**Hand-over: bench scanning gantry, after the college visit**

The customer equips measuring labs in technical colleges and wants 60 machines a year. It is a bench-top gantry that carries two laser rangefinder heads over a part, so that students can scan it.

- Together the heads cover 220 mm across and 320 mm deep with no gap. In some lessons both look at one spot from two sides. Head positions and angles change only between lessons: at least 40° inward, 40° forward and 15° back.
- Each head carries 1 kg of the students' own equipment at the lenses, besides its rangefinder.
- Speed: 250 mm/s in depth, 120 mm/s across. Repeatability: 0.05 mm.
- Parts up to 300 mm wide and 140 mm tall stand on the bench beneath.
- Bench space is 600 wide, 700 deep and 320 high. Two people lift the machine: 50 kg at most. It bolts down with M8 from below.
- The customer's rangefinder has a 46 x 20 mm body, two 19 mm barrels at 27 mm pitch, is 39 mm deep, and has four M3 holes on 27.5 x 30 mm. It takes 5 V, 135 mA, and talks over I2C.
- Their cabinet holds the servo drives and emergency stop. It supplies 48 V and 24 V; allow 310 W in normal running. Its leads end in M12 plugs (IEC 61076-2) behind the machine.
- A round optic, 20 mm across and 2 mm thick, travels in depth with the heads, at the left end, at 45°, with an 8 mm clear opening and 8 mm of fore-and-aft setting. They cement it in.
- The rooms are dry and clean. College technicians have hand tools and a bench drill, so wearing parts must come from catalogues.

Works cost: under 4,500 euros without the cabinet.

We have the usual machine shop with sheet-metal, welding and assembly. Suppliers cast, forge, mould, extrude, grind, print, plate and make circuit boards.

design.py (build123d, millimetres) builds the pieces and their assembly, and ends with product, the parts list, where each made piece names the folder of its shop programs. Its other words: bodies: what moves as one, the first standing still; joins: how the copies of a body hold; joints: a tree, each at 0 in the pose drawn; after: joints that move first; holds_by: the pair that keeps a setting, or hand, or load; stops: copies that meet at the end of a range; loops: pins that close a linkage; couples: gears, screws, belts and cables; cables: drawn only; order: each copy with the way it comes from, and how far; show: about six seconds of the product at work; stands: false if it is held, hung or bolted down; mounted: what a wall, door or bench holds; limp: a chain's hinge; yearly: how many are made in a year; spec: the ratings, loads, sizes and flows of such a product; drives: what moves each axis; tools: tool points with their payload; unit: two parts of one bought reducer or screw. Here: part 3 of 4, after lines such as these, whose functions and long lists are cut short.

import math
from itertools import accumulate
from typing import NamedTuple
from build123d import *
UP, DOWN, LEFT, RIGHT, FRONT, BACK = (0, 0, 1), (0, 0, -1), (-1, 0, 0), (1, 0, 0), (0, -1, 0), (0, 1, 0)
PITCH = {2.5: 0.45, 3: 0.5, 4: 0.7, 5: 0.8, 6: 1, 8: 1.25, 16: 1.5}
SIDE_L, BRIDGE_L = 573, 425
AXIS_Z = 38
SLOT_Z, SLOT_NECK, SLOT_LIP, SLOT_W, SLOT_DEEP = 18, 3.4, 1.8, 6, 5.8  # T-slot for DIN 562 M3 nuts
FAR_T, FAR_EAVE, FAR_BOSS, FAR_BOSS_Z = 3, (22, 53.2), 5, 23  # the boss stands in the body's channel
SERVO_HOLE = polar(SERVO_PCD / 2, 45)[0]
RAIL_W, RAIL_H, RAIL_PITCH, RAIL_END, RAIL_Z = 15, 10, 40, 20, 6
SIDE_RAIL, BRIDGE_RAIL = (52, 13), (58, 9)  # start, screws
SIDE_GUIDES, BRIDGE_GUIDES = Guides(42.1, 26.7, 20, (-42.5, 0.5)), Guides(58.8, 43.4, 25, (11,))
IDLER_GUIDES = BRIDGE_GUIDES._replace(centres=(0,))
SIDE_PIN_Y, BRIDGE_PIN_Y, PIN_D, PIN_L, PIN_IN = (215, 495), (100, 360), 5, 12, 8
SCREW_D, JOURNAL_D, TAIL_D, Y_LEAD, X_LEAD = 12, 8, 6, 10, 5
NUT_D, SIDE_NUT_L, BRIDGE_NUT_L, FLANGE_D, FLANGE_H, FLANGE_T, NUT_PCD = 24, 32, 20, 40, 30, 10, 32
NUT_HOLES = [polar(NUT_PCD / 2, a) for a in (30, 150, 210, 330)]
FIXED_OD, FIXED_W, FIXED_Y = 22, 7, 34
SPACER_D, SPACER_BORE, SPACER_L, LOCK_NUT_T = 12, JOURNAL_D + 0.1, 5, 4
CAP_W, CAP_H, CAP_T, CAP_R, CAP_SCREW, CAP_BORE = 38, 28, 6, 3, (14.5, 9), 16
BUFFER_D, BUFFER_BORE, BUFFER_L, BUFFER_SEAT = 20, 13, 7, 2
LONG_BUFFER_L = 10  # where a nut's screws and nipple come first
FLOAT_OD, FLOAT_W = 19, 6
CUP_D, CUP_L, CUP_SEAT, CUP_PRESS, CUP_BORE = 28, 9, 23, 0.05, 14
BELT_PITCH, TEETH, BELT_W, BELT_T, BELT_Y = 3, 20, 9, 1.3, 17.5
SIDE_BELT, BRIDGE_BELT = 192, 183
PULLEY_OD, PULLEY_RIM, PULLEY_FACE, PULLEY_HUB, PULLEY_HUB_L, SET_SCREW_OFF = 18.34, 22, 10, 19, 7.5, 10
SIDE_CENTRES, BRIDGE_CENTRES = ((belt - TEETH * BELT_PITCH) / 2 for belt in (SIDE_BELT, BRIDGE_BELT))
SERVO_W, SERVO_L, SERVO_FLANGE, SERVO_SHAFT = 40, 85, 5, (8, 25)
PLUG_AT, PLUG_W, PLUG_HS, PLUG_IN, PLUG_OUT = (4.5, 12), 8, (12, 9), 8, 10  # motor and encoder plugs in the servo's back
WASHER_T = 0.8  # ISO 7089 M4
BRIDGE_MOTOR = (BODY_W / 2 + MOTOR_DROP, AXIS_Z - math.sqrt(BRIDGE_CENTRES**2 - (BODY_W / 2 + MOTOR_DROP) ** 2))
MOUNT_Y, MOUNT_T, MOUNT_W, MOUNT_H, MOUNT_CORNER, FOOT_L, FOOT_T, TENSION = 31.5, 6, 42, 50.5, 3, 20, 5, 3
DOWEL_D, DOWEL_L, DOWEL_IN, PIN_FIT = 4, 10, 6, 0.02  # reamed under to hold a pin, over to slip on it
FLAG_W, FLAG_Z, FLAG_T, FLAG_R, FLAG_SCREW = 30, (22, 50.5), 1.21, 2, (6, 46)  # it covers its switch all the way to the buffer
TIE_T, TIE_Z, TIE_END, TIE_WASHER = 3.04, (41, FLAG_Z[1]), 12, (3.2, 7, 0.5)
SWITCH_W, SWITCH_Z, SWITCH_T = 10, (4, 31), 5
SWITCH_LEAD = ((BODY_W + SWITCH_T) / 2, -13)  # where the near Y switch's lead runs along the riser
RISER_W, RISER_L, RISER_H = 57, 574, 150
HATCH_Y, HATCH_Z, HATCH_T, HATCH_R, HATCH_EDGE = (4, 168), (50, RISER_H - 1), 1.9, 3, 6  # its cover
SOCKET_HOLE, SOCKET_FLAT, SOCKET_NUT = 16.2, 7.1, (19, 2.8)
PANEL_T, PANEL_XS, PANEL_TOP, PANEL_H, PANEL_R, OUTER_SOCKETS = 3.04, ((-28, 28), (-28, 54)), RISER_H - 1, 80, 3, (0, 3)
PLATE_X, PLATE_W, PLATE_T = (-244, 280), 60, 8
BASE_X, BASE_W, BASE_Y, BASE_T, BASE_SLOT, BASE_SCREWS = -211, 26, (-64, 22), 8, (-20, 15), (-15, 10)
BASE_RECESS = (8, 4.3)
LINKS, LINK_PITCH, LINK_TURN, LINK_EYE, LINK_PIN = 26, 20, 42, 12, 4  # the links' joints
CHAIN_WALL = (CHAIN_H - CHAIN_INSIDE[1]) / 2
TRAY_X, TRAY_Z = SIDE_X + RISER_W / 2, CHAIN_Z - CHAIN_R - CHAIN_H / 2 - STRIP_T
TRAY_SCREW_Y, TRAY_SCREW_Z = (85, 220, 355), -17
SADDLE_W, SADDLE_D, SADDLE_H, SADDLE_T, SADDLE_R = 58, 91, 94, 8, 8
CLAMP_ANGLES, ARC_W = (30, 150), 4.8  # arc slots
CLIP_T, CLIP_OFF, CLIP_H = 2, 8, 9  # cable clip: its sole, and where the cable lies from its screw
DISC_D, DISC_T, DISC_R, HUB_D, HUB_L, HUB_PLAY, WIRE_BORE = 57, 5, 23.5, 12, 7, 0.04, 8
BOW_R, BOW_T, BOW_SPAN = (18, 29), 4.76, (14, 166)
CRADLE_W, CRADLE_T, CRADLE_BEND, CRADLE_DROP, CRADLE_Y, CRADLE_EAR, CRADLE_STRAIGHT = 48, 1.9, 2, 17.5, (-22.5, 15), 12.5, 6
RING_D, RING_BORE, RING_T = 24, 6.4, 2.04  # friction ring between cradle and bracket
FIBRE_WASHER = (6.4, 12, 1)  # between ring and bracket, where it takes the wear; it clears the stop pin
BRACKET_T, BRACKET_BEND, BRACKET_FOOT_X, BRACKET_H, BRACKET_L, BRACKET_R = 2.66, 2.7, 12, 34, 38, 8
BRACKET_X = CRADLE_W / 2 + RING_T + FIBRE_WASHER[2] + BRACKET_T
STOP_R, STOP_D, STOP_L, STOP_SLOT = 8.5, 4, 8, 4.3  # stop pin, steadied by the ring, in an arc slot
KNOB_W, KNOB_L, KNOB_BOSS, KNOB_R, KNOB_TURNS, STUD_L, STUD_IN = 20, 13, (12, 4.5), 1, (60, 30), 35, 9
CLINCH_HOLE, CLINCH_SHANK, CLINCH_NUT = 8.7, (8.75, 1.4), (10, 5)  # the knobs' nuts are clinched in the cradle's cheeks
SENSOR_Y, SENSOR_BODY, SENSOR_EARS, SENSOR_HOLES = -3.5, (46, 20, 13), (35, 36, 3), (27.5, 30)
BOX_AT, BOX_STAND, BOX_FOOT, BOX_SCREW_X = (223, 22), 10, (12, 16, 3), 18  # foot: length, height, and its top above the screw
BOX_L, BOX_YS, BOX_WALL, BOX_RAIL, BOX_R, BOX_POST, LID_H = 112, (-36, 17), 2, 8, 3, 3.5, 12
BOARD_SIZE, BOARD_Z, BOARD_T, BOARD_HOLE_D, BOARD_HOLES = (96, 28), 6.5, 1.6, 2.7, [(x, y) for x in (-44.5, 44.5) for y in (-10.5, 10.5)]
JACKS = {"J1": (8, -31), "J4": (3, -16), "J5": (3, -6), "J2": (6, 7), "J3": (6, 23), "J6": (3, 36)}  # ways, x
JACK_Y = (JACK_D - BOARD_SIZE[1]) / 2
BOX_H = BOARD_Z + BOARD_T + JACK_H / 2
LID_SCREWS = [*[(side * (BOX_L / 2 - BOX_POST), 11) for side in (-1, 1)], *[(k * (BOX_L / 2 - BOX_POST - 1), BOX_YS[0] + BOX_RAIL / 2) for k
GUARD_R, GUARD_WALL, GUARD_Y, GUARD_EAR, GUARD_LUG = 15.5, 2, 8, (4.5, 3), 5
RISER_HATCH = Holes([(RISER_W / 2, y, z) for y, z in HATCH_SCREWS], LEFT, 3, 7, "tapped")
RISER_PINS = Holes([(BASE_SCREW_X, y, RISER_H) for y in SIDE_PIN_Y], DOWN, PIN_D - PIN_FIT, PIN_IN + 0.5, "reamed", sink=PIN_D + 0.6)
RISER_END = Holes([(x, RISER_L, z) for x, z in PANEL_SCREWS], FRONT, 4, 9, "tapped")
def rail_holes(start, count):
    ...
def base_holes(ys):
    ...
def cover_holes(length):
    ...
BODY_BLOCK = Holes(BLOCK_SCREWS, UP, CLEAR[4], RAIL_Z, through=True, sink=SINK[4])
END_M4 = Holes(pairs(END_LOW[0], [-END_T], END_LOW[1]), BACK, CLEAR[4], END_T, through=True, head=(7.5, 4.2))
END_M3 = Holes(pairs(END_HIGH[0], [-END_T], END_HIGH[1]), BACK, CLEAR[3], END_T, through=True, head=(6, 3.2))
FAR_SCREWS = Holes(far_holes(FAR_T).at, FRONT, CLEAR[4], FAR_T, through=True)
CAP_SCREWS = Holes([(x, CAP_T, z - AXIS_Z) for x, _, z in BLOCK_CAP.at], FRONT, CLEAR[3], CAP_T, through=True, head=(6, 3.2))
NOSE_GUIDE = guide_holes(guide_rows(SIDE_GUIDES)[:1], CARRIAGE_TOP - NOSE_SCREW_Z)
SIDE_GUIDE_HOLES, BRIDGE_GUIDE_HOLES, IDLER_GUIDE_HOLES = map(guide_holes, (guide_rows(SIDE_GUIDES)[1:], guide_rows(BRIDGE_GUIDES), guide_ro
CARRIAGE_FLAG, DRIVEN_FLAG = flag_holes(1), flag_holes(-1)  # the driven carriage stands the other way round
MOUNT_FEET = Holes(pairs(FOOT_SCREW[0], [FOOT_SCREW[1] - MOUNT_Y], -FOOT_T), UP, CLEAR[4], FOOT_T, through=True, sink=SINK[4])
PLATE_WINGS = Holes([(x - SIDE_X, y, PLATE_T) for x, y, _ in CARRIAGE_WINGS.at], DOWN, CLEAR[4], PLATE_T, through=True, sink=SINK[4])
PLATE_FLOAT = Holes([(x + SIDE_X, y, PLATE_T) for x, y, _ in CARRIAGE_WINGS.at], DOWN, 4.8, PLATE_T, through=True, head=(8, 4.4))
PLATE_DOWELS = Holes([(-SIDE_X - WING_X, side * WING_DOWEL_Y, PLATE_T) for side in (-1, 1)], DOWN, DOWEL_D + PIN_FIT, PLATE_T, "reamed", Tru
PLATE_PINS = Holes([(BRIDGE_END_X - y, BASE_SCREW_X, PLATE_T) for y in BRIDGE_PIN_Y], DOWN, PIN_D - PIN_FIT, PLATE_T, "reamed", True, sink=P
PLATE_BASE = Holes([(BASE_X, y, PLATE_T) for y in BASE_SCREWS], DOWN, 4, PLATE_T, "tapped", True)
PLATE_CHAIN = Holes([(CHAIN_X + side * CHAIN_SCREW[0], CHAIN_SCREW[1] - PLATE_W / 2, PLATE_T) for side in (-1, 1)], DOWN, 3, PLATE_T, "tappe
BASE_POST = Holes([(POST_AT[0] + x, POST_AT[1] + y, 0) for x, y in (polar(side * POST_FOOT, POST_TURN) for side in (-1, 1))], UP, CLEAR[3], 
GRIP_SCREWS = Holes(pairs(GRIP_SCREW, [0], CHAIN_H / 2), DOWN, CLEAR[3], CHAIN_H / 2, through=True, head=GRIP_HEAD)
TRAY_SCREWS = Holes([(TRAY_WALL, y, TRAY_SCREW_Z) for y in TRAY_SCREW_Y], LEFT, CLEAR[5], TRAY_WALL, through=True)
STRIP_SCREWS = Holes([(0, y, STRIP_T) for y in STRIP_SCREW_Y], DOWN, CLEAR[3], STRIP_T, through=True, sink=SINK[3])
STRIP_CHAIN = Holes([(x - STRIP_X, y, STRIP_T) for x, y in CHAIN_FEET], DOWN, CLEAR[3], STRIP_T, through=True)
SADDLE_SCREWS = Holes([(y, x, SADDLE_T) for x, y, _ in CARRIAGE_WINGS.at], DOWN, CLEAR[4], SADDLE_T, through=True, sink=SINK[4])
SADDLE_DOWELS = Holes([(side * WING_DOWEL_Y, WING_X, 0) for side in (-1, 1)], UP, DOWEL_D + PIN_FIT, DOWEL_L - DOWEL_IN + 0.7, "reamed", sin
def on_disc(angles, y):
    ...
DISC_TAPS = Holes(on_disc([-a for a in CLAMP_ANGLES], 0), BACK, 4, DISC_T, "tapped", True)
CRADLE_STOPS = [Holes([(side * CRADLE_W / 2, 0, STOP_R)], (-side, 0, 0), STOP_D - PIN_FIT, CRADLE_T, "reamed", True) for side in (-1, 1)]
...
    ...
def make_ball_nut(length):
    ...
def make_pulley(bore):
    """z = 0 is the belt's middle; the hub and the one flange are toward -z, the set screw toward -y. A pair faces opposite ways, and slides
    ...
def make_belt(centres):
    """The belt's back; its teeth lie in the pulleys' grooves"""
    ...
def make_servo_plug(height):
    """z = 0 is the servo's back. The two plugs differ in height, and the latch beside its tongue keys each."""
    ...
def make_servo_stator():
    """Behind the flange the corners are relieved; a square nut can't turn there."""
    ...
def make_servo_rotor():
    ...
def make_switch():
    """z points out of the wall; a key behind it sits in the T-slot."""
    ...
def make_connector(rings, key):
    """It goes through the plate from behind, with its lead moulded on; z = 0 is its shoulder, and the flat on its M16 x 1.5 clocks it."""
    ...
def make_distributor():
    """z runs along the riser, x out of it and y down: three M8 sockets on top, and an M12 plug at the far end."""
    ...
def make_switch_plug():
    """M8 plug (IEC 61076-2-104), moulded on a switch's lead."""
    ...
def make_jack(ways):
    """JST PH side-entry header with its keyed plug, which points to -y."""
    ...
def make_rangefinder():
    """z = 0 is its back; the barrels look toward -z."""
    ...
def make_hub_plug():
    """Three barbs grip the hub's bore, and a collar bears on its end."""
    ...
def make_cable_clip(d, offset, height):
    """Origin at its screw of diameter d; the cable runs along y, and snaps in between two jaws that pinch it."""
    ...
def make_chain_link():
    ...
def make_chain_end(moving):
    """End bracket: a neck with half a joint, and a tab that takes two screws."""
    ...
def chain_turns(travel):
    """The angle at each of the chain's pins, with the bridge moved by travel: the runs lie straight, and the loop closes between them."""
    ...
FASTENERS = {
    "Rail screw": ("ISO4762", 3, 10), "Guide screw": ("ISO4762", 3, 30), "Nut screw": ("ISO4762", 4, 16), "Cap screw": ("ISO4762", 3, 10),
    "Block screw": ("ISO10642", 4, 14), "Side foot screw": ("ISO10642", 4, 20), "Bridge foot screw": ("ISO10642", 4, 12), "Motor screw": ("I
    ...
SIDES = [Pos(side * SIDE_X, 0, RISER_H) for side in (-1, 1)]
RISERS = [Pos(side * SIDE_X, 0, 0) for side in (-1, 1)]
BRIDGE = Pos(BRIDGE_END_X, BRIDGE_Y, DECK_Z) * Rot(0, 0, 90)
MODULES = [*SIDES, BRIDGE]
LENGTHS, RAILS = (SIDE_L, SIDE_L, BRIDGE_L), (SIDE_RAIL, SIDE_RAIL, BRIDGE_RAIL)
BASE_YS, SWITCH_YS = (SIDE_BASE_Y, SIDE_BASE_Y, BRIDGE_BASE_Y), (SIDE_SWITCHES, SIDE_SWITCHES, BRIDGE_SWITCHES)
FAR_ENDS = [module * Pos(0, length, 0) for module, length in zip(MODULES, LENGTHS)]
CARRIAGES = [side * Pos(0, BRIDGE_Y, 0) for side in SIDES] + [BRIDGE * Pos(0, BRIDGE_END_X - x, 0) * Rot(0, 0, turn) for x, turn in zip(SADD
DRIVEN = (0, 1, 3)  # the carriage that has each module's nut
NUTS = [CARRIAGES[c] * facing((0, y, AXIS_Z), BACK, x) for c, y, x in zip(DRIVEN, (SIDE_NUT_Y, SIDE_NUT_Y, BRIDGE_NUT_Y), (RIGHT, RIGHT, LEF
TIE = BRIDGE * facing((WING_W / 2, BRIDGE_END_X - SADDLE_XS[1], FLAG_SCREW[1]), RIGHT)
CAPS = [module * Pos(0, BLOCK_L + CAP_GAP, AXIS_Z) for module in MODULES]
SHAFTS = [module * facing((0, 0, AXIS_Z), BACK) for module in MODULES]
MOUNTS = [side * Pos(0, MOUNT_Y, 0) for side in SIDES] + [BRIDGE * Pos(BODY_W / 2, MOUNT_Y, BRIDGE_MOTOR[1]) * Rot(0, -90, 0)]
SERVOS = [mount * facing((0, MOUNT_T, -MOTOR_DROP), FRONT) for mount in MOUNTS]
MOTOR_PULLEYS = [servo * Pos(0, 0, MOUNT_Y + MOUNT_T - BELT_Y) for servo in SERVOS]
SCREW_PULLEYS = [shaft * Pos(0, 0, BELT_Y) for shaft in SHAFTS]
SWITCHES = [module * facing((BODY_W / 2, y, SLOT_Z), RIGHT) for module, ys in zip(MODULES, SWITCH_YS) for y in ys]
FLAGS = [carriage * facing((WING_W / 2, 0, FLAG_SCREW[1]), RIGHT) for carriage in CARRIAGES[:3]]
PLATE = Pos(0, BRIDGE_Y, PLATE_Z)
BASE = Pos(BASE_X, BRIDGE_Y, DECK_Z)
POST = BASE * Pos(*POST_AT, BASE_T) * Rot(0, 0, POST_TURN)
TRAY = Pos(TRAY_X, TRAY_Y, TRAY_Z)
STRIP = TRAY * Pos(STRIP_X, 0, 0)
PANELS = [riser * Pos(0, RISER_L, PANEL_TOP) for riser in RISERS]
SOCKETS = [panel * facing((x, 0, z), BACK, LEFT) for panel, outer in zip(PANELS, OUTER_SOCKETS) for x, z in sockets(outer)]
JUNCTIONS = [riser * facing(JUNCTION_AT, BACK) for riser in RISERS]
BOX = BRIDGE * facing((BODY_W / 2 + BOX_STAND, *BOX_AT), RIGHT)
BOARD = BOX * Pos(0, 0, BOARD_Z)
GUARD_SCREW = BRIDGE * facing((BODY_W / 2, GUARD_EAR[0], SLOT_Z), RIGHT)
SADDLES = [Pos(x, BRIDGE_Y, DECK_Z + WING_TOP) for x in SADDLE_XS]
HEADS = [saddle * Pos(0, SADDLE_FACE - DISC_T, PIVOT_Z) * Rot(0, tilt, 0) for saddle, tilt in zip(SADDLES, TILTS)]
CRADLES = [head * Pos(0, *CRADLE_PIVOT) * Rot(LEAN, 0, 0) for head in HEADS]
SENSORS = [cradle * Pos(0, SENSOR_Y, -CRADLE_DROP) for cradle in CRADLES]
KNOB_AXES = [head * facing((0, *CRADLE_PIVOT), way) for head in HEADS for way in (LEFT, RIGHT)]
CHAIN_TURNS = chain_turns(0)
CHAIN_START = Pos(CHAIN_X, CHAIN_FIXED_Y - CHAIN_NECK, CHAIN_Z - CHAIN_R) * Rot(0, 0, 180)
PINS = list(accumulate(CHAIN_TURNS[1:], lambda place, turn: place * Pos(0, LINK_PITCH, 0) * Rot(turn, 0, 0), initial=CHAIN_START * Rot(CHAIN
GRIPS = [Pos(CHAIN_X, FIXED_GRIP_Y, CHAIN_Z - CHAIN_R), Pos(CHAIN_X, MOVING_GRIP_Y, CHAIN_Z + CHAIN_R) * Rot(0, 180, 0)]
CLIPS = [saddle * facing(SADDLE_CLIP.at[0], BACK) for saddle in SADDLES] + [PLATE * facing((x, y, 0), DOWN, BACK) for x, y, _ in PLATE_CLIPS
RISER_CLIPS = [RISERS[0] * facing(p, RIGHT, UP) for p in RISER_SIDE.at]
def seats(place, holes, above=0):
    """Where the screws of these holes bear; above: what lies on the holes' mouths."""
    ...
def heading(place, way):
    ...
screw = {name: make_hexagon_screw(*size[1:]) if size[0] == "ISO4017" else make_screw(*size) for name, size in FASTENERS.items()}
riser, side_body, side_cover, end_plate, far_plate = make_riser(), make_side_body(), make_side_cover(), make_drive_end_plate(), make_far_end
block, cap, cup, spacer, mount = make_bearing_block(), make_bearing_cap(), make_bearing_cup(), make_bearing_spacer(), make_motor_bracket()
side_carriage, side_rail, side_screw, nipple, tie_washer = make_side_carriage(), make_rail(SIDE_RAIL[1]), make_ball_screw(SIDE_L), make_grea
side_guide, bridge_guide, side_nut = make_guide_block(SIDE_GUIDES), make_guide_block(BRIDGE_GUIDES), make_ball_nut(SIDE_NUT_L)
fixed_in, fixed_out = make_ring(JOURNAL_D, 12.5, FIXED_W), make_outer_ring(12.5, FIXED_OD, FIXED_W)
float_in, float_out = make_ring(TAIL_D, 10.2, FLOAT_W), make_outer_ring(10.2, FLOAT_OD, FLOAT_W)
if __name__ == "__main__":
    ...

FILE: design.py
    lock_nut, clip, buffer = make_nut(JOURNAL_D, 13, LOCK_NUT_T), make_e_clip(), make_ring(BUFFER_BORE, BUFFER_D, BUFFER_L)

    stator, rotor, side_belt = make_servo_stator(), make_servo_rotor(), make_belt(SIDE_CENTRES)
    screw_pulley, motor_pulley = make_pulley(TAIL_D), make_pulley(SERVO_SHAFT[0])
    switch, slot_nut, flag, dowel, pin = make_switch(), make_nut(3, 5.5, 1.8, 4), make_switch_flag(), make_dowel(DOWEL_D, DOWEL_L), make_dowel(PIN_D, PIN_L)
    power_connector, encoder_connector, connector_nut = make_connector([(2.5, 4)], T_CODE), make_connector([(2.7, 7), (0, 1)], A_CODE), make_nut(16, *SOCKET_NUT)
    (motor_plug, encoder_plug), distributor, switch_plug = map(make_servo_plug, PLUG_HS), make_distributor(), make_switch_plug()
    disc, bow, cradle, knob, sensor = make_head_disc(), make_clamp_bow(), make_cradle(), make_knob(), make_rangefinder()
    left_bracket, right_bracket, ring, knob_nut = make_left_head_bracket(), make_right_head_bracket(), make_friction_ring(), make_clinch_nut()
    fibre_washer = make_ring(*FIBRE_WASHER)
    washer, motor_nut, sensor_nut, long_buffer = make_ring(4.3, 9, WASHER_T), make_nut(4, 7, 3.2, 4), make_nut(3, 5.5, 2.4), make_ring(BUFFER_BORE, BUFFER_D, LONG_BUFFER_L)
    stop_pin, hub_plug, cable_clip, head_jack, switch_jack = make_dowel(STOP_D, STOP_L), make_hub_plug(), make_cable_clip(3, CLIP_OFF, CLIP_H), make_jack(6), make_jack(3)
    link, cable_clamp, hatch = make_chain_link(), make_cable_clamp(), make_hatch_cover()
    riser_clip = make_cable_clip(5, SWITCH_LEAD[1] + RISER_H - TRAY_Z - TRAY_SCREW_Z, SWITCH_LEAD[0] - RISER_W / 2)
    nut_seats = [nut * facing((x, y, -FLANGE_T), DOWN) for nut in NUTS for x, y in NUT_HOLES]
    buffer_seats = [place * facing((0, CAP_T - BUFFER_SEAT, 0), BACK) for place in CAPS]
    cap_seats = [seat for place in CAPS for seat in seats(place, CAP_SCREWS)]
    motor_seats, lug_seat = [place * Pos(x, y, 0) for place, bolts in zip(SERVOS, SERVO_BOLTS) for x, y in bolts], SERVOS[2] * Pos(-SERVO_HOLE, -SERVO_HOLE, 0)
    box_seats = [BOX * Pos(x, SLOT_Z - BOX_AT[1], -BOX_STAND) for x in (-BOX_SCREW_X, BOX_SCREW_X)]
    tie_seats = seats(CARRIAGES[2], CARRIAGE_FLAG, FLAG_T + TIE_T) + seats(CARRIAGES[3], DRIVEN_FLAG, FLAG_T + TIE_T)
    on_board = lambda name: BOARD * Pos(JACKS[name][1], JACK_Y, BOARD_T)
    block_seats = [seats(module, BODY_BLOCK) for module in MODULES]
    guide_seats = [seat for place, holes in zip(CARRIAGES, (SIDE_GUIDE_HOLES, SIDE_GUIDE_HOLES, IDLER_GUIDE_HOLES, BRIDGE_GUIDE_HOLES)) for seat in seats(place, holes)]
    pin_seats = seats(RISERS[0], RISER_PINS, -PIN_IN) + seats(RISERS[1], RISER_PINS, -PIN_IN)[1:] + seats(PLATE, PLATE_PINS, -PIN_IN)

    assembly = Compound(children=[
        *[place * riser for place in RISERS],  # Riser
        *[place * facing((RISER_W / 2, 0, 0), RIGHT) * hatch for place in RISERS],  # Hatch cover
        *[place * side_body for place in SIDES],  # Side body
        BRIDGE * make_bridge_body(),  # Bridge body-1
        *[place * side_cover for place in SIDES],  # Side cover
        BRIDGE * make_bridge_cover(),  # Bridge cover-1
        *[place * end_plate for place in MODULES],  # Drive end plate
        *[place * far_plate for place in FAR_ENDS],  # Far end plate
        *[place * block for place in SIDES],  # Bearing block
        BRIDGE * make_bridge_bearing_block(),  # Bridge bearing block-1
        *[place * cap for place in CAPS],  # Bearing cap
        *[place * facing((0, -FAR_BOSS, AXIS_Z), BACK) * cup for place in FAR_ENDS],  # Bearing cup
        *[place * Pos(0, 0, FIXED_Y - SPACER_L) * spacer for place in SHAFTS],  # Bearing spacer
        *[place * side_carriage for place in CARRIAGES[:2]],  # Side carriage
        CARRIAGES[2] * make_idler_carriage(),  # Idler carriage-1
        CARRIAGES[3] * make_carriage(),  # Carriage-1
        TIE * Pos(0, 0, FLAG_T) * make_tie_bar(),  # Tie bar-1
        *[place * mount for place in MOUNTS],  # Motor bracket
        *[place * flag for place in FLAGS],  # Switch flag
        TIE * make_offset_flag(),  # Offset flag-1
        PLATE * make_bridge_plate(),  # Bridge plate-1
        BASE * make_bracket_base(),  # Bracket base-1
        POST * make_end_bracket(),  # End bracket-1
        TRAY * make_chain_tray(),  # Chain tray-1
        STRIP * make_wear_strip(),  # Wear strip-1
        PANELS[0] * make_left_socket_plate(),  # Left socket plate-1
        PANELS[1] * make_right_socket_plate(),  # Right socket plate-1
        BRIDGE * make_belt_guard(),  # Belt guard-1
        BOX * make_board_box(),  # Board box-1
        BOX * Pos(0, 0, BOX_H) * make_board_lid(),  # Board lid-1
        BOARD * make_head_board(),  # Head board-1
        SADDLES[0] * make_left_saddle(),  # Left saddle-1
        SADDLES[1] * make_right_saddle(),  # Right saddle-1
        *[place * disc for place in HEADS],  # Head disc
        *[place * facing((0, DISC_T + SADDLE_T + BOW_T, 0), FRONT) * bow for place in HEADS],  # Clamp bow
        *[place * left_bracket for place in HEADS],  # Left head bracket
        *[place * right_bracket for place in HEADS],  # Right head bracket
        *[place * cradle for place in CRADLES],  # Cradle
        *[place * Pos(0, 0, BRACKET_X) * Rot(0, 0, turn) * knob for place, turn in zip(KNOB_AXES, 2 * KNOB_TURNS)],  # Knob
        *[place * Pos(0, SIDE_RAIL[0], RAIL_Z) * side_rail for place in SIDES],  # Side rail
        BRIDGE * Pos(0, BRIDGE_RAIL[0], RAIL_Z) * make_rail(BRIDGE_RAIL[1]),  # Bridge rail-1
        *[place * Pos(0, y, RAIL_Z) * side_guide for place in CARRIAGES[:2] for y in SIDE_GUIDES.centres],  # Side guide block
        *[place * Pos(0, y, RAIL_Z) * bridge_guide for place, guides in zip(CARRIAGES[2:], (IDLER_GUIDES, BRIDGE_GUIDES)) for y in guides.centres],  # Bridge guide block
        *[place * side_screw for place in SHAFTS[:2]],  # Side ball screw
        SHAFTS[2] * make_ball_screw(BRIDGE_L),  # Bridge ball screw-1
        *[place * side_nut for place in NUTS[:2]],  # Side ball nut
        NUTS[2] * make_ball_nut(BRIDGE_NUT_L),  # Bridge ball nut-1
        *[place * facing(NIPPLE_TAP.at[0], DOWN) * nipple for place in NUTS],  # Grease nipple
        *[place * Pos(0, 0, FIXED_Y + k * FIXED_W) * fixed_in for place in SHAFTS for k in (0, 1)],  # Fixed bearing inner ring
        *[place * Pos(0, 0, FIXED_Y + k * FIXED_W) * fixed_out for place in SHAFTS for k in (0, 1)],  # Fixed bearing outer ring
        *[place * Pos(0, 0, length + FAR_T - FLOAT_W) * float_in for place, length in zip(SHAFTS, LENGTHS)],  # Floating bearing inner ring
        *[place * Pos(0, 0, length + FAR_T - FLOAT_W) * float_out for place, length in zip(SHAFTS, LENGTHS)],  # Floating bearing outer ring
        *[place * Pos(0, 0, FIXED_Y - SPACER_L - LOCK_NUT_T) * lock_nut for place in SHAFTS],  # Lock nut
        *[place * Pos(0, 0, length + FAR_T) * Rot(0, 0, 90) * clip for place, length in zip(SHAFTS, LENGTHS)],  # Shaft clip
        *[seat * buffer for seat in [place * facing((0, BUFFER_SEAT - FAR_BOSS - CUP_L, AXIS_Z), FRONT) for place in FAR_ENDS] + buffer_seats[2:]],  # Buffer
        *[seat * long_buffer for seat in buffer_seats[:2]],  # Long buffer
        *[place * stator for place in SERVOS],  # Servo stator
        *[place * rotor for place in SERVOS],  # Servo rotor
        *[place * Pos(*PLUG_SEATS[0]) * motor_plug for place in SERVOS],  # Motor plug
        *[place * Pos(*PLUG_SEATS[1]) * encoder_plug for place in SERVOS],  # Encoder plug
        *[place * screw_pulley for place in SCREW_PULLEYS],  # Screw pulley
        *[place * motor_pulley for place in MOTOR_PULLEYS],  # Motor pulley
        *[place * facing((0, BELT_Y, AXIS_Z), BACK, DOWN) * side_belt for place in SIDES],  # Side belt
        BRIDGE * facing((0, BELT_Y, AXIS_Z), BACK, (BRIDGE_MOTOR[0], 0, BRIDGE_MOTOR[1] - AXIS_Z)) * make_belt(BRIDGE_CENTRES),  # Bridge belt-1
        *[place * switch for place in SWITCHES],  # Axis switch
        *[place * Pos(0, 0, -SLOT_LIP - 1.8) * slot_nut for place in (*SWITCHES, *box_seats, GUARD_SCREW)],  # Slot nut
        *[place * power_connector for place in SOCKETS[:6:2]],  # Power connector
        *[place * encoder_connector for place in SOCKETS[1::2]],  # Encoder connector
        SOCKETS[6] * make_connector([(2.4, 8)], X_CODE),  # Signal connector-1
        *[place * Pos(0, 0, PANEL_T) * connector_nut for place in SOCKETS],  # Connector nut
        *[place * distributor for place in JUNCTIONS],  # Switch distributor
        *[seat * switch_plug for place in JUNCTIONS for seat in seats(place, JUNCTION_SOCKETS)],  # Switch plug
        CHAIN_START * make_chain_end(False),  # Fixed chain end-1
        *[place * link for place in PINS[:-1]],  # Chain link
        PINS[-1] * make_chain_end(True),  # Moving chain end-1
        *[place * Rot(0, turn, 0) * cable_clamp for place in GRIPS for turn in (180, 0)],  # Cable clamp
        on_board("J1") * make_jack(JACKS["J1"][0]),  # Signal jack-1
        *[on_board(name) * head_jack for name in ("J2", "J3")],  # Head jack
        *[on_board(name) * switch_jack for name in ("J4", "J5", "J6")],  # Switch jack
        *[place * sensor for place in SENSORS],  # Rangefinder
        *[place * facing((0, 2, 0), BACK) * hub_plug for place in HEADS],  # Hub plug
        *[place * cable_clip for place in CLIPS],  # Cable clip
        *[place * riser_clip for place in RISER_CLIPS],  # Riser clip
        *[place * facing((way[0] * CRADLE_W / 2, 0, 0), way, UP) * ring for place in CRADLES for way in (LEFT, RIGHT)],  # Friction ring
        *[place * facing((way[0] * (CRADLE_W / 2 + RING_T), 0, 0), way, UP) * fibre_washer for place in CRADLES for way in (LEFT, RIGHT)],  # Fibre washer
        *[seat * Rot(180, 0, 0) * knob_nut for place in CRADLES for holes in CRADLE_NUTS for seat in seats(place, holes, -CRADLE_T)],  # Knob nut
        *[seat * stop_pin for place in CRADLES for holes in CRADLE_STOPS for seat in seats(place, holes, -CRADLE_T)],  # Stop pin
        *[seat * pin for seat in pin_seats],  # Module dowel
        *[seat * dowel for seat in seats(PLATE, PLATE_DOWELS, -PLATE_T - DOWEL_IN)],  # Plate dowel
        *[place * Pos(x, y, -DOWEL_IN) * dowel for place in SADDLES for x, y, _ in SADDLE_DOWELS.at],  # Saddle dowel
        *[seat * screw["Rail screw"] for place, rail in zip(MODULES, RAILS) for seat in seats(place, rail_holes(*rail), RAIL_H - 4.5)],  # Rail screw
        *[seat * screw["Guide screw"] for seat in guide_seats],  # Guide screw
        *[seat * screw["Nose screw"] for place in CARRIAGES[:2] for seat in seats(place, NOSE_GUIDE)],  # Nose screw
        *[seat * tie_washer for seat in tie_seats],  # Tie washer
        *[seat * Pos(0, 0, TIE_WASHER[2]) * screw["Tie screw"] for seat in tie_seats],  # Tie screw
        *[seat * screw["Nut screw"] for seat in nut_seats],  # Nut screw
        *[seat * screw["Cap screw"] for seat in cap_seats],  # Cap screw
        *[seat * screw["Block screw"] for seat in block_seats[0][:2] + block_seats[1][:2] + block_seats[2]],  # Block screw
        *[seat * screw["Side foot screw"] for place in MOUNTS[:2] for seat in seats(place, MOUNT_FEET)],  # Side foot screw
        *[seat * screw["Bridge foot screw"] for seat in seats(MOUNTS[2], MOUNT_FEET)],  # Bridge foot screw
        *[seat * Pos(0, 0, MOUNT_T + WASHER_T) * screw["Motor screw"] for seat in motor_seats],  # Motor screw
        *[seat * Pos(0, 0, MOUNT_T) * washer for seat in motor_seats],  # Motor washer
        *[seat * Pos(0, 0, -SERVO_FLANGE) * Rot(180, 0, 0) * motor_nut for seat in (*motor_seats, lug_seat)],  # Motor nut
        *[place * facing((0, -bore / 2 - 5.5, -SET_SCREW_OFF), FRONT) * screw["Set screw"] for pair in zip(SCREW_PULLEYS, MOTOR_PULLEYS) for place, bore in zip(pair, (TAIL_D, SERVO_SHAFT[0]))],  # Set screw
        *[seat * screw["Low end screw"] for place in MODULES for seat in seats(place, END_M4)],  # Low end screw
        *[seat * screw["High end screw"] for place in MODULES for seat in seats(place, END_M3)],  # High end screw
        *[seat * screw["Far end screw"] for place in FAR_ENDS for seat in seats(place, FAR_SCREWS)],  # Far end screw
        *[seat * screw["Base screw"] for place, ys in zip(MODULES, BASE_YS) for seat in seats(place, base_holes(ys))],  # Base screw
        *[seat * screw["Cover screw"] for place, length in zip(MODULES, LENGTHS) for seat in seats(place, cover_holes(length))],  # Cover screw
        *[place * Pos(0, 0, SWITCH_T) * screw["Switch screw"] for place in SWITCHES],  # Switch screw
        *[seat * screw["Flag screw"] for place in CARRIAGES[:2] for seat in seats(place, CARRIAGE_FLAG, FLAG_T)],  # Flag screw
        *[seat * screw["Wing screw"] for seat in seats(PLATE, PLATE_WINGS) + seats(SADDLES[0], SADDLE_SCREWS) + seats(SADDLES[1], SADDLE_SCREWS)],  # Wing screw
        *[seat * screw["Plate screw"] for seat in seats(PLATE, PLATE_FLOAT)],  # Plate screw
        *[seat * screw["Distributor screw"] for place in JUNCTIONS for seat in seats(place, JUNCTION_HOLES)],  # Distributor screw
        *[seat * screw["Hatch screw"] for place in RISERS for seat in seats(place, RISER_HATCH, HATCH_T)],  # Hatch screw
        *[place * Pos(0, 0, CLIP_T) * screw["Riser clip screw"] for place in RISER_CLIPS],  # Riser clip screw
        *[seat * screw["Tray screw"] for seat in seats(TRAY, TRAY_SCREWS)],  # Tray screw
        *[seat * screw["Strip screw"] for seat in seats(STRIP, STRIP_SCREWS)],  # Strip screw
        *[seat * screw["Fixed chain screw"] for seat in seats(STRIP, STRIP_CHAIN, CHAIN_WALL)],  # Fixed chain screw
        *[PLATE * facing((x, y, -CHAIN_WALL), DOWN) * screw["Moving chain screw"] for x, y, _ in PLATE_CHAIN.at],  # Moving chain screw
        *[seat * screw["Fixed clamp screw"] for seat in seats(GRIPS[0], GRIP_SCREWS)],  # Fixed clamp screw
        *[seat * screw["Moving clamp screw"] for seat in seats(GRIPS[1], GRIP_SCREWS)],  # Moving clamp screw
        *[seat * screw["Panel screw"] for place in RISERS for seat in seats(place, RISER_END, PANEL_T)],  # Panel screw
        *[seat * screw["Bracket base screw"] for seat in seats(PLATE, PLATE_BASE, BASE_T - BASE_RECESS[1])],  # Bracket base screw
        *[seat * screw["Post screw"] for seat in seats(BASE, BASE_POST)],  # Post screw
        *[place * facing(p, FRONT) * screw["Clamp screw"] for place in HEADS for p in on_disc(CLAMP_ANGLES, -BRACKET_T)],  # Clamp screw
        *[seat * screw["Bracket screw"] for place in HEADS for seat in seats(place, DISC_TAPS, BRACKET_T + WASHER_T)],  # Bracket screw
        *[seat * washer for place in HEADS for seat in seats(place, DISC_TAPS, BRACKET_T)],  # Bracket washer
        *[seat * screw["Sensor screw"] for place in SENSORS for seat in seats(place, EAR_HOLES, CRADLE_T)],  # Sensor screw
        *[seat * Rot(180, 0, 0) * sensor_nut for place in SENSORS for seat in seats(place, EAR_HOLES, -SENSOR_EARS[2])],  # Sensor nut
        *[place * facing((0, 0, BRACKET_X + STUD_IN - STUD_L), DOWN) * screw["Knob stud"] for place in KNOB_AXES],  # Knob stud
        *[place * Pos(0, 0, CLIP_T) * screw["Clip screw"] for place in CLIPS],  # Clip screw
        lug_seat * Pos(0, 0, MOUNT_T + GUARD_LUG) * screw["Guard screw"],  # Guard screw-1
        GUARD_SCREW * Pos(0, 0, GUARD_EAR[1]) * screw["Guard ear screw"],  # Guard ear screw-1
        *[place * Pos(0, 0, BOX_STAND + BOX_WALL) * screw["Box screw"] for place in box_seats],  # Box screw
        *[BOARD * Pos(x, y, BOARD_T) * screw["Board screw"] for x, y in BOARD_HOLES],  # Board screw
        *[BOX * Pos(x, y, BOX_H + LID_H) * screw["Lid screw"] for x, y in LID_SCREWS],  # Lid screw
    ])


# ---- The product ----
def some(name, *numbers):
    return [f"{name}-{n}" for n in numbers]


def share(name, k, each):
    """The copies that belong to module, carriage or head k."""
    return some(name, *range(k * each + 1, (k + 1) * each + 1))


def made(name, material, finish):
    return {name: {"folder": name.lower().replace(" ", "_"), "material": material, "finish": finish}}


def bought(name, what, finish, material, grams, **more):
    return {name: {"bought": what, "finish": finish, "material": material, "grams": grams, **more}}


def thread(male, d, start, end, pitch=None):
    return {"male": male, "d": d, "pitch": pitch or PITCH[d], "from": list(start), "to": list(end)}


def tapped(holes):
    return [thread(False, holes.d, p, Vector(p) + Vector(holes.way) * holes.depth) for p in holes.at]


def put(copies, way=None, travel=30, place=Pos(0, 0, 0), **more):
    copies = [copies] if isinstance(copies, str) else copies
    return {"put": copies, **({"from": heading(place, way), "travel": travel} if way else {}), **more}


BARS, EXTRUDED, SHEET = "aluminium 6061-T6", "aluminium 6063-T6", "aluminium 5052-H32"
BAR_STEEL, SHEET_STEEL, PLATE_STEEL, RING_STEEL = "free-cutting steel 11SMnPb30", "steel DC01", "mild steel S235", "structural steel S355"
ACETAL, NYLON = "acetal (POM)", "PA12"
SERVO = "brushless servo motor 100 W 48 V 3 A, 0.32 N m, 3000 rpm, 40 mm flange, with 17-bit encoder and keyed plugs"
SIDE_GUIDE, BRIDGE_GUIDE = "linear guide MGN15C, rail 520 with two blocks", "linear guide MGN15H, rail 360 with two blocks"
SIDE_SCREW, BRIDGE_SCREW = "ball screw 12x10 C7 with flanged nut, ends machined", "ball screw 12x5 C7 with flanged nut, ends machined"
FIXED_BEARING = "angular contact bearing 708 8x22x7, of a matched DF pair with light preload"
CHAIN = "energy chain 10x18 inside, pitch 20, R28, snap-open, with end brackets"
LOCK_THREAD = [thread(True, JOURNAL_D, (0, 0, PULLEY_SEAT), (0, 0, FIXED_Y - 2), 1)]
SOCKET_THREAD = [thread(True, 16, (0, 0, 0), (0, 0, SOCKET_NECK))]
pulley_thread = lambda bore: [thread(False, 4, (0, -PULLEY_HUB / 2, -SET_SCREW_OFF), (0, -bore / 2, -SET_SCREW_OFF))]

BODY_OF = ("Side body-1", "Side body-2", "Bridge body-1")
SHAFT_OF = ("Side ball screw-1", "Side ball screw-2", "Bridge ball screw-1")
BELT_OF = ("Side belt-1", "Side belt-2", "Bridge belt-1")
RAIL_OF = ("Side rail-1", "Side rail-2", "Bridge rail-1")
COVER_OF = ("Side cover-1", "Side cover-2", "Bridge cover-1")
BLOCK_OF = ("Bearing block-1", "Bearing block-2", "Bridge bearing block-1")
CARRIAGE_OF = (*some("Side carriage", 1, 2), "Idler carriage-1", "Carriage-1")
SADDLE_OF = ("Left saddle-1", "Right saddle-1")
NUT_OF = (*some("Side ball nut", 1, 2), "Bridge ball nut-1")
GUIDES_OF = (share("Side guide block", 0, 2), share("Side guide block", 1, 2), ["Bridge guide block-1"], ["Bridge guide block-2"])
GUIDE_SCREWS_OF = (*[share("Guide screw", c, 6) + share("Nose screw", c, 2) for c in (0, 1)], share("Guide screw", 3, 4), share("Guide screw", 4, 4))
CONNECTORS_OF = (["Power connector-1", "Encoder connector-1"], [*some("Power connector", 2, 3), *some("Encoder connector", 2, 3), "Signal connector-1"])
BUFFERS_OF = (("Long buffer-1", "Buffer-1"), ("Long buffer-2", "Buffer-2"), ("Buffer-4", "Buffer-3"))  # fixed end, far end
RAIL_SCREWS_OF = (share("Rail screw", 0, 13), share("Rail screw", 1, 13), some("Rail screw", *range(27, 36)))
BLOCK_SCREWS_OF = (some("Block screw", 1, 2), some("Block screw", 3, 4), some("Block screw", 5, 6, 7, 8))
FOOT_SCREWS_OF = (share("Side foot screw", 0, 2), share("Side foot screw", 1, 2), share("Bridge foot screw", 0, 2))
FLAG_OF = (*[[f"Switch flag-{c + 1}", *share("Flag screw", c, 2)] for c in (0, 1)],
           *[[*pieces, *share("Tie washer", k, 2), *share("Tie screw", k, 2)] for k, pieces in enumerate((["Switch flag-3"], ["Offset flag-1", "Tie bar-1"]))])
AXES, HANDS = ("left y", "right y", "x"), ("left", "right")


def carriage_copies(c):
    nut = [name for k in range(3) if DRIVEN[k] == c for name in (NUT_OF[k], f"Grease nipple-{k + 1}", *share("Nut screw", k, 4))]
    return [CARRIAGE_OF[c], *nut, *GUIDES_OF[c], *GUIDE_SCREWS_OF[c], *FLAG_OF[c]]


def screw_steps(k):
    """The screw is lowered behind the fixed end and pushed into its bearings; a side carriage then runs on, while the bridge's two come on the screw."""
    m, unit = MODULES[k], [SHAFT_OF[k], NUT_OF[k]]
    way = [heading(m, (0, 57, 0)), [0, 0, 60]]
    if k < 2:
        return [put(unit, path=way),
                {"group": f"{AXES[k]} carriage", "steps": [put(CARRIAGE_OF[k]), put(GUIDES_OF[k], DOWN, 10), put(GUIDE_SCREWS_OF[k], UP, 45)]},
                put(f"@{AXES[k]} carriage", BACK, 145, m)]
    return [{"group": "x screw set", "steps": [put(unit), *[put(CARRIAGE_OF[c], BACK, 160, CARRIAGES[c]) for c in (2, 3)]]},
            put("@x screw set", path=way), put(GUIDE_SCREWS_OF[2] + GUIDE_SCREWS_OF[3], UP, 45)]


def flag_steps(k):
    """On the bridge the tie bar's screws hold the flags too."""
    m = MODULES[k]
    if k < 2:
        return [put(f"Switch flag-{k + 1}", RIGHT, 15, m), put(share("Flag screw", k, 2), RIGHT, 12, m)]
    return [put(names, RIGHT, 15, m) for names in (["Switch flag-3", "Offset flag-1"], "Tie bar-1", share("Tie washer", 0, 4), share("Tie screw", 0, 4))]

def module_steps(k):
    """A module without its cover, built on the bench. The belt goes in before the screw, and both pulleys slide into it.
    The nuts are tightened once the screw lies in its bearings, a key's length from the fixed end; the far plate last, with the carriage run up to it."""
    n, m, mount, length = k + 1, MODULES[k], MOUNTS[k], LENGTHS[k]
    fixed = lambda i: [f"Fixed bearing outer ring-{2 * k + i}", f"Fixed bearing inner ring-{2 * k + i}"]
    on_bridge_rail = [put(GUIDES_OF[2], BACK, 160, m), put(GUIDES_OF[3], FRONT, 160, m)]
    return [
        put(BODY_OF[k]), put(RAIL_OF[k], UP, 50), put(RAIL_SCREWS_OF[k], UP, 50), *on_bridge_rail * (k == 2),
        put(share("Slot nut", k, 3) + some("Slot nut", 10, 11, 12) * (k == 2), BACK, length, m),
        {"group": f"{AXES[k]} fixed end", "steps": [
            put(BLOCK_OF[k]), put(fixed(1), BACK, 25, m), put(fixed(2), BACK, 25, m), put(f"Bearing cap-{n}", BACK, 15, m),
            put(share("Cap screw", k, 4), BACK, 15, m), put(BUFFERS_OF[k][0], BACK, 10, m)]},
        put(f"@{AXES[k]} fixed end", FRONT, 70, m), put(BLOCK_SCREWS_OF[k], DOWN, 20), put(BELT_OF[k], UP, 100), *screw_steps(k),
        put(f"Bearing spacer-{n}", FRONT, 45, m), put(f"Lock nut-{n}", FRONT, 40, m),
        {"group": f"{AXES[k]} far end", "steps": [put(f"Far end plate-{n}"), put(f"Bearing cup-{n}", FRONT, 15, m), put(BUFFERS_OF[k][1], FRONT, 10, m)]},
        put(f"@{AXES[k]} far end", BACK, 35, m),
        put([f"Floating bearing outer ring-{n}", f"Floating bearing inner ring-{n}"], BACK, 15, m), put(f"Shaft clip-{n}", UP, 30),
        *[put(names, FRONT, 20, CARRIAGES[DRIVEN[k]]) for names in (share("Nut screw", k, 4), f"Grease nipple-{n}")],
        put(share("Far end screw", k, 4), BACK, 20, m),
        put(f"Screw pulley-{n}", FRONT, 30, m), put(f"Set screw-{2 * k + 1}", UP, 20),
        put(f"Motor bracket-{n}", DOWN, 20, mount), put(FOOT_SCREWS_OF[k], DOWN, 25, mount),
        {"group": f"{AXES[k]} motor", "steps": [
            put([f"Servo stator-{n}", f"Servo rotor-{n}"]), put(f"Motor pulley-{n}", FRONT, 25, m), put(f"Set screw-{2 * k + 2}", DOWN, 15, mount)]},
        put(f"@{AXES[k]} motor", BACK, 35, m), put(share("Motor nut", k, 2) + ["Motor nut-7"] * (k == 2), BACK, SERVO_L, m),
        put(share("Motor washer", k, 2), FRONT, 10, m), put(share("Motor screw", k, 2), FRONT, 20, m),
        *[put("Belt guard-1", FRONT, 40, m), put("Guard screw-1", FRONT, 45, m), put("Guard ear screw-1", RIGHT, 15, m)] * (k == 2),
        put(f"Drive end plate-{n}", FRONT, 20, m), put(share("Low end screw", k, 2) + share("High end screw", k, 2), FRONT, 15, m),
        put(share("Axis switch", k, 3), RIGHT, 15, m), put(share("Switch screw", k, 3), RIGHT, 15, m), *flag_steps(k),
    ]


def panel_steps(k):
    """A plate takes its connectors on the bench, and their leads are laid in the riser's duct while it is open."""
    nuts = some("Connector nut", *((1, 2), (3, 4, 5, 6, 7))[k])
    return [{"group": f"{HANDS[k]} panel", "steps": [put(f"{HANDS[k].title()} socket plate-1"), put(CONNECTORS_OF[k], FRONT, 25), put(nuts, BACK, 20)]},
            put(f"@{HANDS[k]} panel", BACK, 30), put(share("Panel screw", k, 4), BACK, 20)]


def mounting_steps(k):
    return [{"group": f"{AXES[k]} module", "steps": module_steps(k)}, put(f"@{AXES[k]} module", UP, 70)]


def closing_steps(k):
    """A side cover slides in from the far end, under the bridge plate; the motor's plugs go in through the hatch."""
    cover = put(COVER_OF[k], UP, 30) if k == 2 else put(COVER_OF[k], BACK, SIDE_L + 10)
    way = [heading(MODULES[k], move) for move in ((0, PLUG_IN + 2, 0), (60, 0, 0))]
    return [cover, put(share("Cover screw", k, 4), UP, 15), put([f"Motor plug-{k + 1}", f"Encoder plug-{k + 1}"], path=way)]


def head_steps(k):
    """A saddle with its head, built on the bench and set on its dowels."""
    n, head, cradle = k + 1, HEADS[k], CRADLES[k]
    ends = []
    for i, way, other in ((2 * k + 1, LEFT, RIGHT), (2 * k + 2, RIGHT, LEFT)):
        ends += [put(f"Friction ring-{i}", FRONT, 35, head), put(f"Fibre washer-{i}", FRONT, 35, head), put(f"Stop pin-{i}", way, 15, head),
                 {"group": f"knob {i}", "steps": [put(f"Knob-{i}"), put(f"Knob stud-{i}", other, 15, head)]},
                 put(f"@knob {i}", way, 30, head)]
    return [
        {"group": f"{HANDS[k]} head set", "steps": [
            put(SADDLE_OF[k]), put(f"Cable clip-{n}", BACK, 15), put(f"Clip screw-{n}", BACK, 15),
            {"group": f"{HANDS[k]} disc", "steps": [put(f"Head disc-{n}"), put(f"Hub plug-{n}", BACK, 15),
                                                    put([f"Left head bracket-{n}", f"Right head bracket-{n}"], FRONT, 15),
                                                    put(share("Bracket washer", k, 2), FRONT, 45), put(share("Bracket screw", k, 2), FRONT, 45)]},
            put(f"@{HANDS[k]} disc", FRONT, 20), put(f"Clamp bow-{n}", BACK, 20), put(share("Clamp screw", k, 2), FRONT, 60),
            {"group": f"{HANDS[k]} sensor", "steps": [put(f"Cradle-{n}"), put(f"Knob nut-{2 * k + 1}", RIGHT, 10, head), put(f"Knob nut-{2 * k + 2}", LEFT, 10, head),
                                                      put(f"Rangefinder-{n}", DOWN, 15, cradle),
                                                      put(share("Sensor screw", k, 4), UP, 35, cradle), put(share("Sensor nut", k, 4), DOWN, 40, cradle)]},
            put(f"@{HANDS[k]} sensor", FRONT, 45), *ends]},
        put(share("Saddle dowel", k, 2), UP, 15),
        {"put": [f"@{HANDS[k]} head set"], "path": [[0, 0, 6], [0, -100, 0]]}, put(share("Wing screw", k + 1, 4), UP, 25),
    ]


def stroke(start, end, seconds, step=10):
    count = round(abs(end[0] - start[0]) / step)
    moves = []
    for n in range(1, count + 1):
        y, x = (a + (b - a) * n / count for a, b in zip(start, end))
        links = {f"link {k + 1}": round(turn - CHAIN_TURNS[k], 4) for k, turn in enumerate(chain_turns(y)[:LINKS])}
        moves.append({"move": {"y": y, "x": x, **links}, "seconds": seconds / count, "steady": True})
    return moves


def copies_in(steps):
    return [name for step in steps for name in (copies_in(step["steps"]) if "steps" in step else step["put"]) if name[0] != "@"]


PLATE_STEPS = [put(some("Plate dowel", 1, 2), UP, 15), put("Bridge plate-1", UP, 20), put(share("Wing screw", 0, 4), UP, 25), put(share("Plate screw", 0, 4), UP, 25)]
# The bridge's carriages are run a little to the left, to uncover the base screws at its drive end
BRIDGE_STEPS = [
    put(some("Cable clip", 3, 4, 5), DOWN, 15), put(some("Clip screw", 3, 4, 5), DOWN, 15), put(some("Module dowel", 4, 5), UP, 15),
    *mounting_steps(2), put(share("Base screw", 2, 8), UP, 60, aside={name: [-10, 0, 0] for c in (2, 3) for name in carriage_copies(c)}), *closing_steps(2),
    put("Board box-1", BACK, 15), put(some("Box screw", 1, 2), BACK, 30),
    {"group": "board", "steps": [put("Head board-1"), put(["Signal jack-1", *some("Head jack", 1, 2), *some("Switch jack", 1, 2, 3)], BACK, 10)]},
    put("@board", BACK, 25), put(share("Board screw", 0, 4), BACK, 25), put("Board lid-1", BACK, 15), put(share("Lid screw", 0, len(LID_SCREWS)), BACK, 25),
    {"group": "end bracket", "steps": [put("End bracket-1"), put("Bracket base-1", DOWN, 10), put(some("Post screw", 1, 2), DOWN, 20)]},
    put("@end bracket", UP, 70), put(some("Bracket base screw", 1, 2), UP, 60),
]
MOVING = {
    **{f"{axis} screw": [SHAFT_OF[k], *share("Fixed bearing inner ring", k, 2), f"Floating bearing inner ring-{k + 1}", f"Bearing spacer-{k + 1}", f"Lock nut-{k + 1}",
                         f"Shaft clip-{k + 1}", f"Screw pulley-{k + 1}", f"Set screw-{2 * k + 1}"] for k, axis in enumerate(AXES)},
    **{f"{axis} rotor": [f"Servo rotor-{k + 1}", f"Motor pulley-{k + 1}", f"Set screw-{2 * k + 2}"] for k, axis in enumerate(AXES)},
    **{f"{hand} saddle": [*carriage_copies(k + 2), SADDLE_OF[k], f"Cable clip-{k + 1}", f"Clip screw-{k + 1}", *share("Saddle dowel", k, 2),
                          *share("Wing screw", k + 1, 4)] for k, hand in enumerate(HANDS)},
    **{f"{hand} head": [f"Head disc-{k + 1}", f"Hub plug-{k + 1}", f"Clamp bow-{k + 1}", f"Left head bracket-{k + 1}", f"Right head bracket-{k + 1}",
                        *share("Clamp screw", k, 2), *share("Bracket screw", k, 2), *share("Bracket washer", k, 2)] for k, hand in enumerate(HANDS)},
    **{f"{hand} cradle": [f"Cradle-{k + 1}", f"Rangefinder-{k + 1}", *share("Sensor screw", k, 4), *share("Sensor nut", k, 4),
                          *[name for piece in ("Knob", "Knob stud", "Knob nut", "Friction ring", "Fibre washer", "Stop pin") for name in share(piece, k, 2)]] for k, hand in enumerate(HANDS)},
}
ON_BRIDGE = [name for name in copies_in(PLATE_STEPS + BRIDGE_STEPS) if not any(name in body for body in MOVING.values())]
CHAIN_END = ["Moving chain end-1", *some("Moving chain screw", 1, 2), *some("Cable clamp", 3, 4), *some("Moving clamp screw", 1, 2)]
MOTOR_NM, PEAK_NM, EFFICIENCY = 0.32, 0.95, 0.85
thrust = lambda torque, lead: round(2000 * math.pi * torque * EFFICIENCY / lead)

product = {
    "name": "Dual-head gantry",
    "yearly": 60,
    "pieces": {
        **made("Riser", BARS, "#c06a00 anodised aluminium"), **made("Hatch cover", SHEET, "#c06a00 anodised aluminium"),
        **made("Side body", EXTRUDED, "#c87208 anodised aluminium"),
        **made("Bridge body", EXTRUDED, "#6a00c0 anodised aluminium"), **made("Side cover", EXTRUDED, "#7a0000 anodised aluminium"),
        **made("Bridge cover", EXTRUDED, "#0808c0 anodised aluminium"), **made("Drive end plate", BARS, "#0068bc anodised aluminium"),
        **made("Far end plate", BARS, "#98984c anodised aluminium"), **made("Bearing block", BARS, "#0a7ee0 anodised aluminium"),
        **made("Bearing cap", BARS, "#e090d8 anodised aluminium"), **made("Bearing cup", BARS, "#e08a8a anodised aluminium"),
        **made("Bearing spacer", BAR_STEEL, "blackened steel"), **made("Side carriage", BARS, "#6cb8b8 anodised aluminium"),
        **made("Carriage", BARS, "#6cb8b8 anodised aluminium"), **made("Idler carriage", BARS, "#b8a840 anodised aluminium"),
        **made("Tie bar", PLATE_STEEL, "zinc steel"), **made("Offset flag", SHEET_STEEL, "zinc steel"), **made("Cable clamp", NYLON, "#007000 plastic"),
        **made("Bridge bearing block", BARS, "#0a7ee0 anodised aluminium"),
        **made("Motor bracket", BARS, "anodised aluminium"), **made("Switch flag", SHEET_STEEL, "zinc steel"),
        **made("Bridge plate", BARS, "#840000 anodised aluminium"), **made("Bracket base", BARS, "#525252 anodised aluminium"),
        **made("End bracket", BARS, "#dcdcdc anodised aluminium"),
        **made("Chain tray", BARS, "#7a0000 anodised aluminium"), **made("Wear strip", ACETAL, "#7a0000 plastic"),
        **made("Left socket plate", SHEET, "anodised aluminium"), **made("Right socket plate", SHEET, "anodised aluminium"),
        **made("Belt guard", NYLON, "dark grey plastic"), **made("Board box", NYLON, "dark grey plastic"), **made("Board lid", NYLON, "dark grey plastic"),
        **made("Head board", "FR4", "green plastic"), **made("Head disc", BARS, "#b0b2b4 anodised aluminium"),
        **made("Left saddle", BARS, "#b8a840 anodised aluminium"), **made("Right saddle", BARS, "#b8b430 anodised aluminium"),
        **made("Clamp bow", PLATE_STEEL, "zinc steel"), **made("Left head bracket", SHEET, "#b0b2b4 anodised aluminium"),
        **made("Right head bracket", SHEET, "#b0b2b4 anodised aluminium"), **made("Cradle", SHEET, "#b0b2b4 anodised aluminium"),
        **made("Friction ring", RING_STEEL, "zinc steel"), **made("Knob", BARS, "#2c2c2c anodised aluminium"),
        **bought("Side rail", SIDE_GUIDE, "steel", "steel", 550), **bought("Side guide block", SIDE_GUIDE, "steel", "steel", 59, threads=tapped(guide_taps(SIDE_GUIDES))),
        **bought("Bridge rail", BRIDGE_GUIDE, "steel", "steel", 380), **bought("Bridge guide block", BRIDGE_GUIDE, "steel", "steel", 92, threads=tapped(guide_taps(BRIDGE_GUIDES))),
        **bought("Side ball screw", SIDE_SCREW, "#6cb070 steel", "steel", 440, threads=LOCK_THREAD),
        **bought("Side ball nut", SIDE_SCREW, "#7070b8 steel", "steel", 150, threads=tapped(NIPPLE_TAP)),
        **bought("Bridge ball screw", BRIDGE_SCREW, "#e01010 steel", "steel", 320, threads=LOCK_THREAD),
        **bought("Bridge ball nut", BRIDGE_SCREW, "steel", "steel", 115, threads=tapped(NIPPLE_TAP)),
        **bought("Grease nipple", "grease nipple M4", "brass", "brass", 1, threads=[thread(True, 4, (0, 0, 0), (0, 0, -4))]),
        **bought("Fixed bearing inner ring", FIXED_BEARING, "steel", "steel", 4), **bought("Fixed bearing outer ring", FIXED_BEARING, "steel", "steel", 8),
        "Floating bearing inner ring": {"bought": "BEARING 626"}, "Floating bearing outer ring": {"bought": "BEARING 626"},
        "Lock nut": {"bought": "ISO4035 M8x1"}, "Shaft clip": {"bought": "DIN6799 5"}, "Module dowel": {"bought": f"ISO2338 {PIN_D}x{PIN_L}"},
        **bought("Knob nut", "self-clinching hexagon nut M6, serrated shank", "zinc steel", "steel", 2.6, threads=[thread(False, 6, (0, 0, -CLINCH_SHANK[1]), (0, 0, CLINCH_NUT[1]))]),
        "Motor washer": {"bought": "ISO7089 M4"}, "Bracket washer": {"bought": "ISO7089 M4"}, "Tie washer": {"bought": "ISO7089 M3"},
        "Sensor nut": {"bought": "ISO4032 M3", "finish": "blackened steel"},
        "Stop pin": {"bought": f"ISO2338 {STOP_D}x{STOP_L}"}, "Plate dowel": {"bought": f"ISO2338 {DOWEL_D}x{DOWEL_L}"}, "Saddle dowel": {"bought": f"ISO2338 {DOWEL_D}x{DOWEL_L}"},
        **bought("Buffer", "polyurethane buffer ring 13x20x7", "#a010a0 plastic", "TPU", 1.5),
        **bought("Long buffer", "polyurethane buffer ring 13x20x10", "#a010a0 plastic", "TPU", 2.2),
        **bought("Servo stator", SERVO, "black paint", "steel", 444), **bought("Servo rotor", SERVO, "steel", "steel", 26),
        **bought("Screw pulley", "timing pulley 3GT 20 teeth, one flange, bore 6", "#c000c0 anodised aluminium", "aluminium", 13, threads=pulley_thread(TAIL_D)),
        **bought("Motor pulley", "timing pulley 3GT 20 teeth, one flange, bore 8", "#c000c0 anodised aluminium", "aluminium", 12, threads=pulley_thread(SERVO_SHAFT[0])),
        **bought("Side belt", f"timing belt 3GT-{SIDE_BELT}-9", "black rubber", "rubber", 5), **bought("Bridge belt", f"timing belt 3GT-{BRIDGE_BELT}-9", "black rubber", "rubber", 5),
        **bought("Axis switch", "inductive proximity sensor, flat 27x10x5, range 2 mm, 24 V 15 mA NPN, normally closed", "dark grey plastic", "PBT-GF30", 4),
        **bought("Motor nut", "square nut DIN 557 M4", "zinc steel", "steel", 0.9, threads=[thread(False, 4, (0, 0, 0), (0, 0, 3.2))]),
        **bought("Slot nut", "square nut DIN 562 M3", "zinc steel", "steel", 0.35, threads=[thread(False, 3, (0, 0, 0), (0, 0, 1.8))]),
        **bought("Power connector", "M12 panel connector, T-coded, 4 poles, 63 V 12 A, rear mounting M16x1.5, with moulded lead", "chrome", "brass", 22, threads=SOCKET_THREAD),
        **bought("Encoder connector", "M12 panel connector, A-coded, 8 poles, 30 V 2 A, rear mounting M16x1.5, with moulded lead", "chrome", "brass", 22, threads=SOCKET_THREAD),
        **bought("Signal connector", "M12 panel connector, X-coded, 8 poles, 48 V 0.5 A, rear mounting M16x1.5, with moulded lead", "chrome", "brass", 22, threads=SOCKET_THREAD),
        **bought("Connector nut", "flat nut M16x1.5", "chrome", "brass", 2.6, threads=[thread(False, 16, (0, 0, 0), (0, 0, SOCKET_NUT[1]))]),
        **bought("Motor plug", "latching plug connector, keyed, 3 poles, 63 V 10 A", "black plastic", "PA6", 2),
        **bought("Encoder plug", "latching plug connector, keyed, 8 poles, 30 V 1 A", "black plastic", "PA6", 1.5),
        **bought("Switch distributor", "passive distributor, three M8 sockets to one 5-pole M12 connector, 30 V 2 A", "black plastic", "PA6", 45,
                 threads=[thread(False, 8, p, Vector(p) + Vector(BACK) * JUNCTION_SOCKETS.depth, 1) for p in JUNCTION_SOCKETS.at]),
        **bought("Switch plug", "M8 plug connector, keyed, 3 poles, 30 V 3 A, moulded on its lead", "black plastic", "PA6", 4, threads=[thread(True, 8, (0, 0, 0), (0, 0, -6), 1)]),
        **bought("Chain link", CHAIN, "#007000 plastic", "PA6-GF30", 3.5), **bought("Fixed chain end", CHAIN, "#007000 plastic", "PA6-GF30", 3),
        **bought("Moving chain end", CHAIN, "#007000 plastic", "PA6-GF30", 3),
        **bought("Signal jack", "JST PH connector 8-way, side-entry header and plug, 2 A", "white plastic", "PA6", 0.8),
        **bought("Head jack", "JST PH connector 6-way, side-entry header and plug, 2 A", "white plastic", "PA6", 0.6),
        **bought("Switch jack", "JST PH connector 3-way, side-entry header and plug, 2 A", "white plastic", "PA6", 0.3),
        **bought("Rangefinder", "laser rangefinder sensor, two lenses, class 1, 5 V 135 mA", "#383838 plastic", "ABS", 22),
        **bought("Fibre washer", "vulcanised fibre washer M6, 6.4x12x1", "#7a0000 plastic", "vulcanised fibre", 0.1),
        **bought("Hub plug", "round 6-pole connector, keyed, 1 A, barbed for an 8 mm hole", "black plastic", "PA6", 1),
        **bought("Cable clip", "stand-off snap clip for 2.6 to 3 mm cable", "black plastic", "PA6", 0.8),
        **bought("Riser clip", "snap clip for 2.6 to 3 mm cable, with M5 eye", "black plastic", "PA6", 1.2),
        **{name: {"bought": f"{standard} {'' if standard == 'TAPPING' else 'M'}{d}x{length}"} for name, (standard, d, length) in FASTENERS.items()},
    },
    "bodies": {"frame": ["Riser-1", "Riser-2"], "bridge": ON_BRIDGE + carriage_copies(0) + carriage_copies(1) + CHAIN_END, **MOVING,
               **{f"link {n}": [f"Chain link-{n}"] for n in range(1, LINKS + 1)}},
    "joins": [
        *[[f"Bearing cup-{k + 1}", f"Far end plate-{k + 1}", "press"] for k in range(3)],
        *[[buffer, f"{seat}-{k + 1}", "glue"] for k in range(3) for buffer, seat in zip(BUFFERS_OF[k], ("Bearing cap", "Bearing cup"))],
        *[[f"Lock nut-{k + 1}", SHAFT_OF[k], "glue"] for k in range(3)],
        *[[f"Shaft clip-{k + 1}", SHAFT_OF[k], "snap"] for k in range(3)],
        *[[pin, CARRIAGE_OF[0], "press"] for pin in some("Plate dowel", 1, 2)],
        *[[f"Module dowel-{k + 1}", seat, "press"] for k, seat in enumerate(some("Riser", 1, 1, 2) + some("Bridge plate", 1, 1))],
        *[[pin, CARRIAGE_OF[k + 2], "press"] for k in range(2) for pin in share("Saddle dowel", k, 2)],
        *[[pin, f"Cradle-{k + 1}", "press"] for k in range(2) for name in ("Stop pin", "Knob nut") for pin in share(name, k, 2)],
        *[[f"{plug}-{n}", f"Servo stator-{n}", "snap"] for plug in ("Motor plug", "Encoder plug") for n in (1, 2, 3)],
        *[[f"Hub plug-{n}", f"Head disc-{n}", "press"] for n in (1, 2)],
        *[[f"Knob stud-{n}", f"Knob-{n}", "glue"] for n in (1, 2, 3, 4)],
        *[[jack, "Head board-1", "solder"] for jack in ("Signal jack-1", *some("Head jack", 1, 2), *some("Switch jack", 1, 2, 3))],
    ],
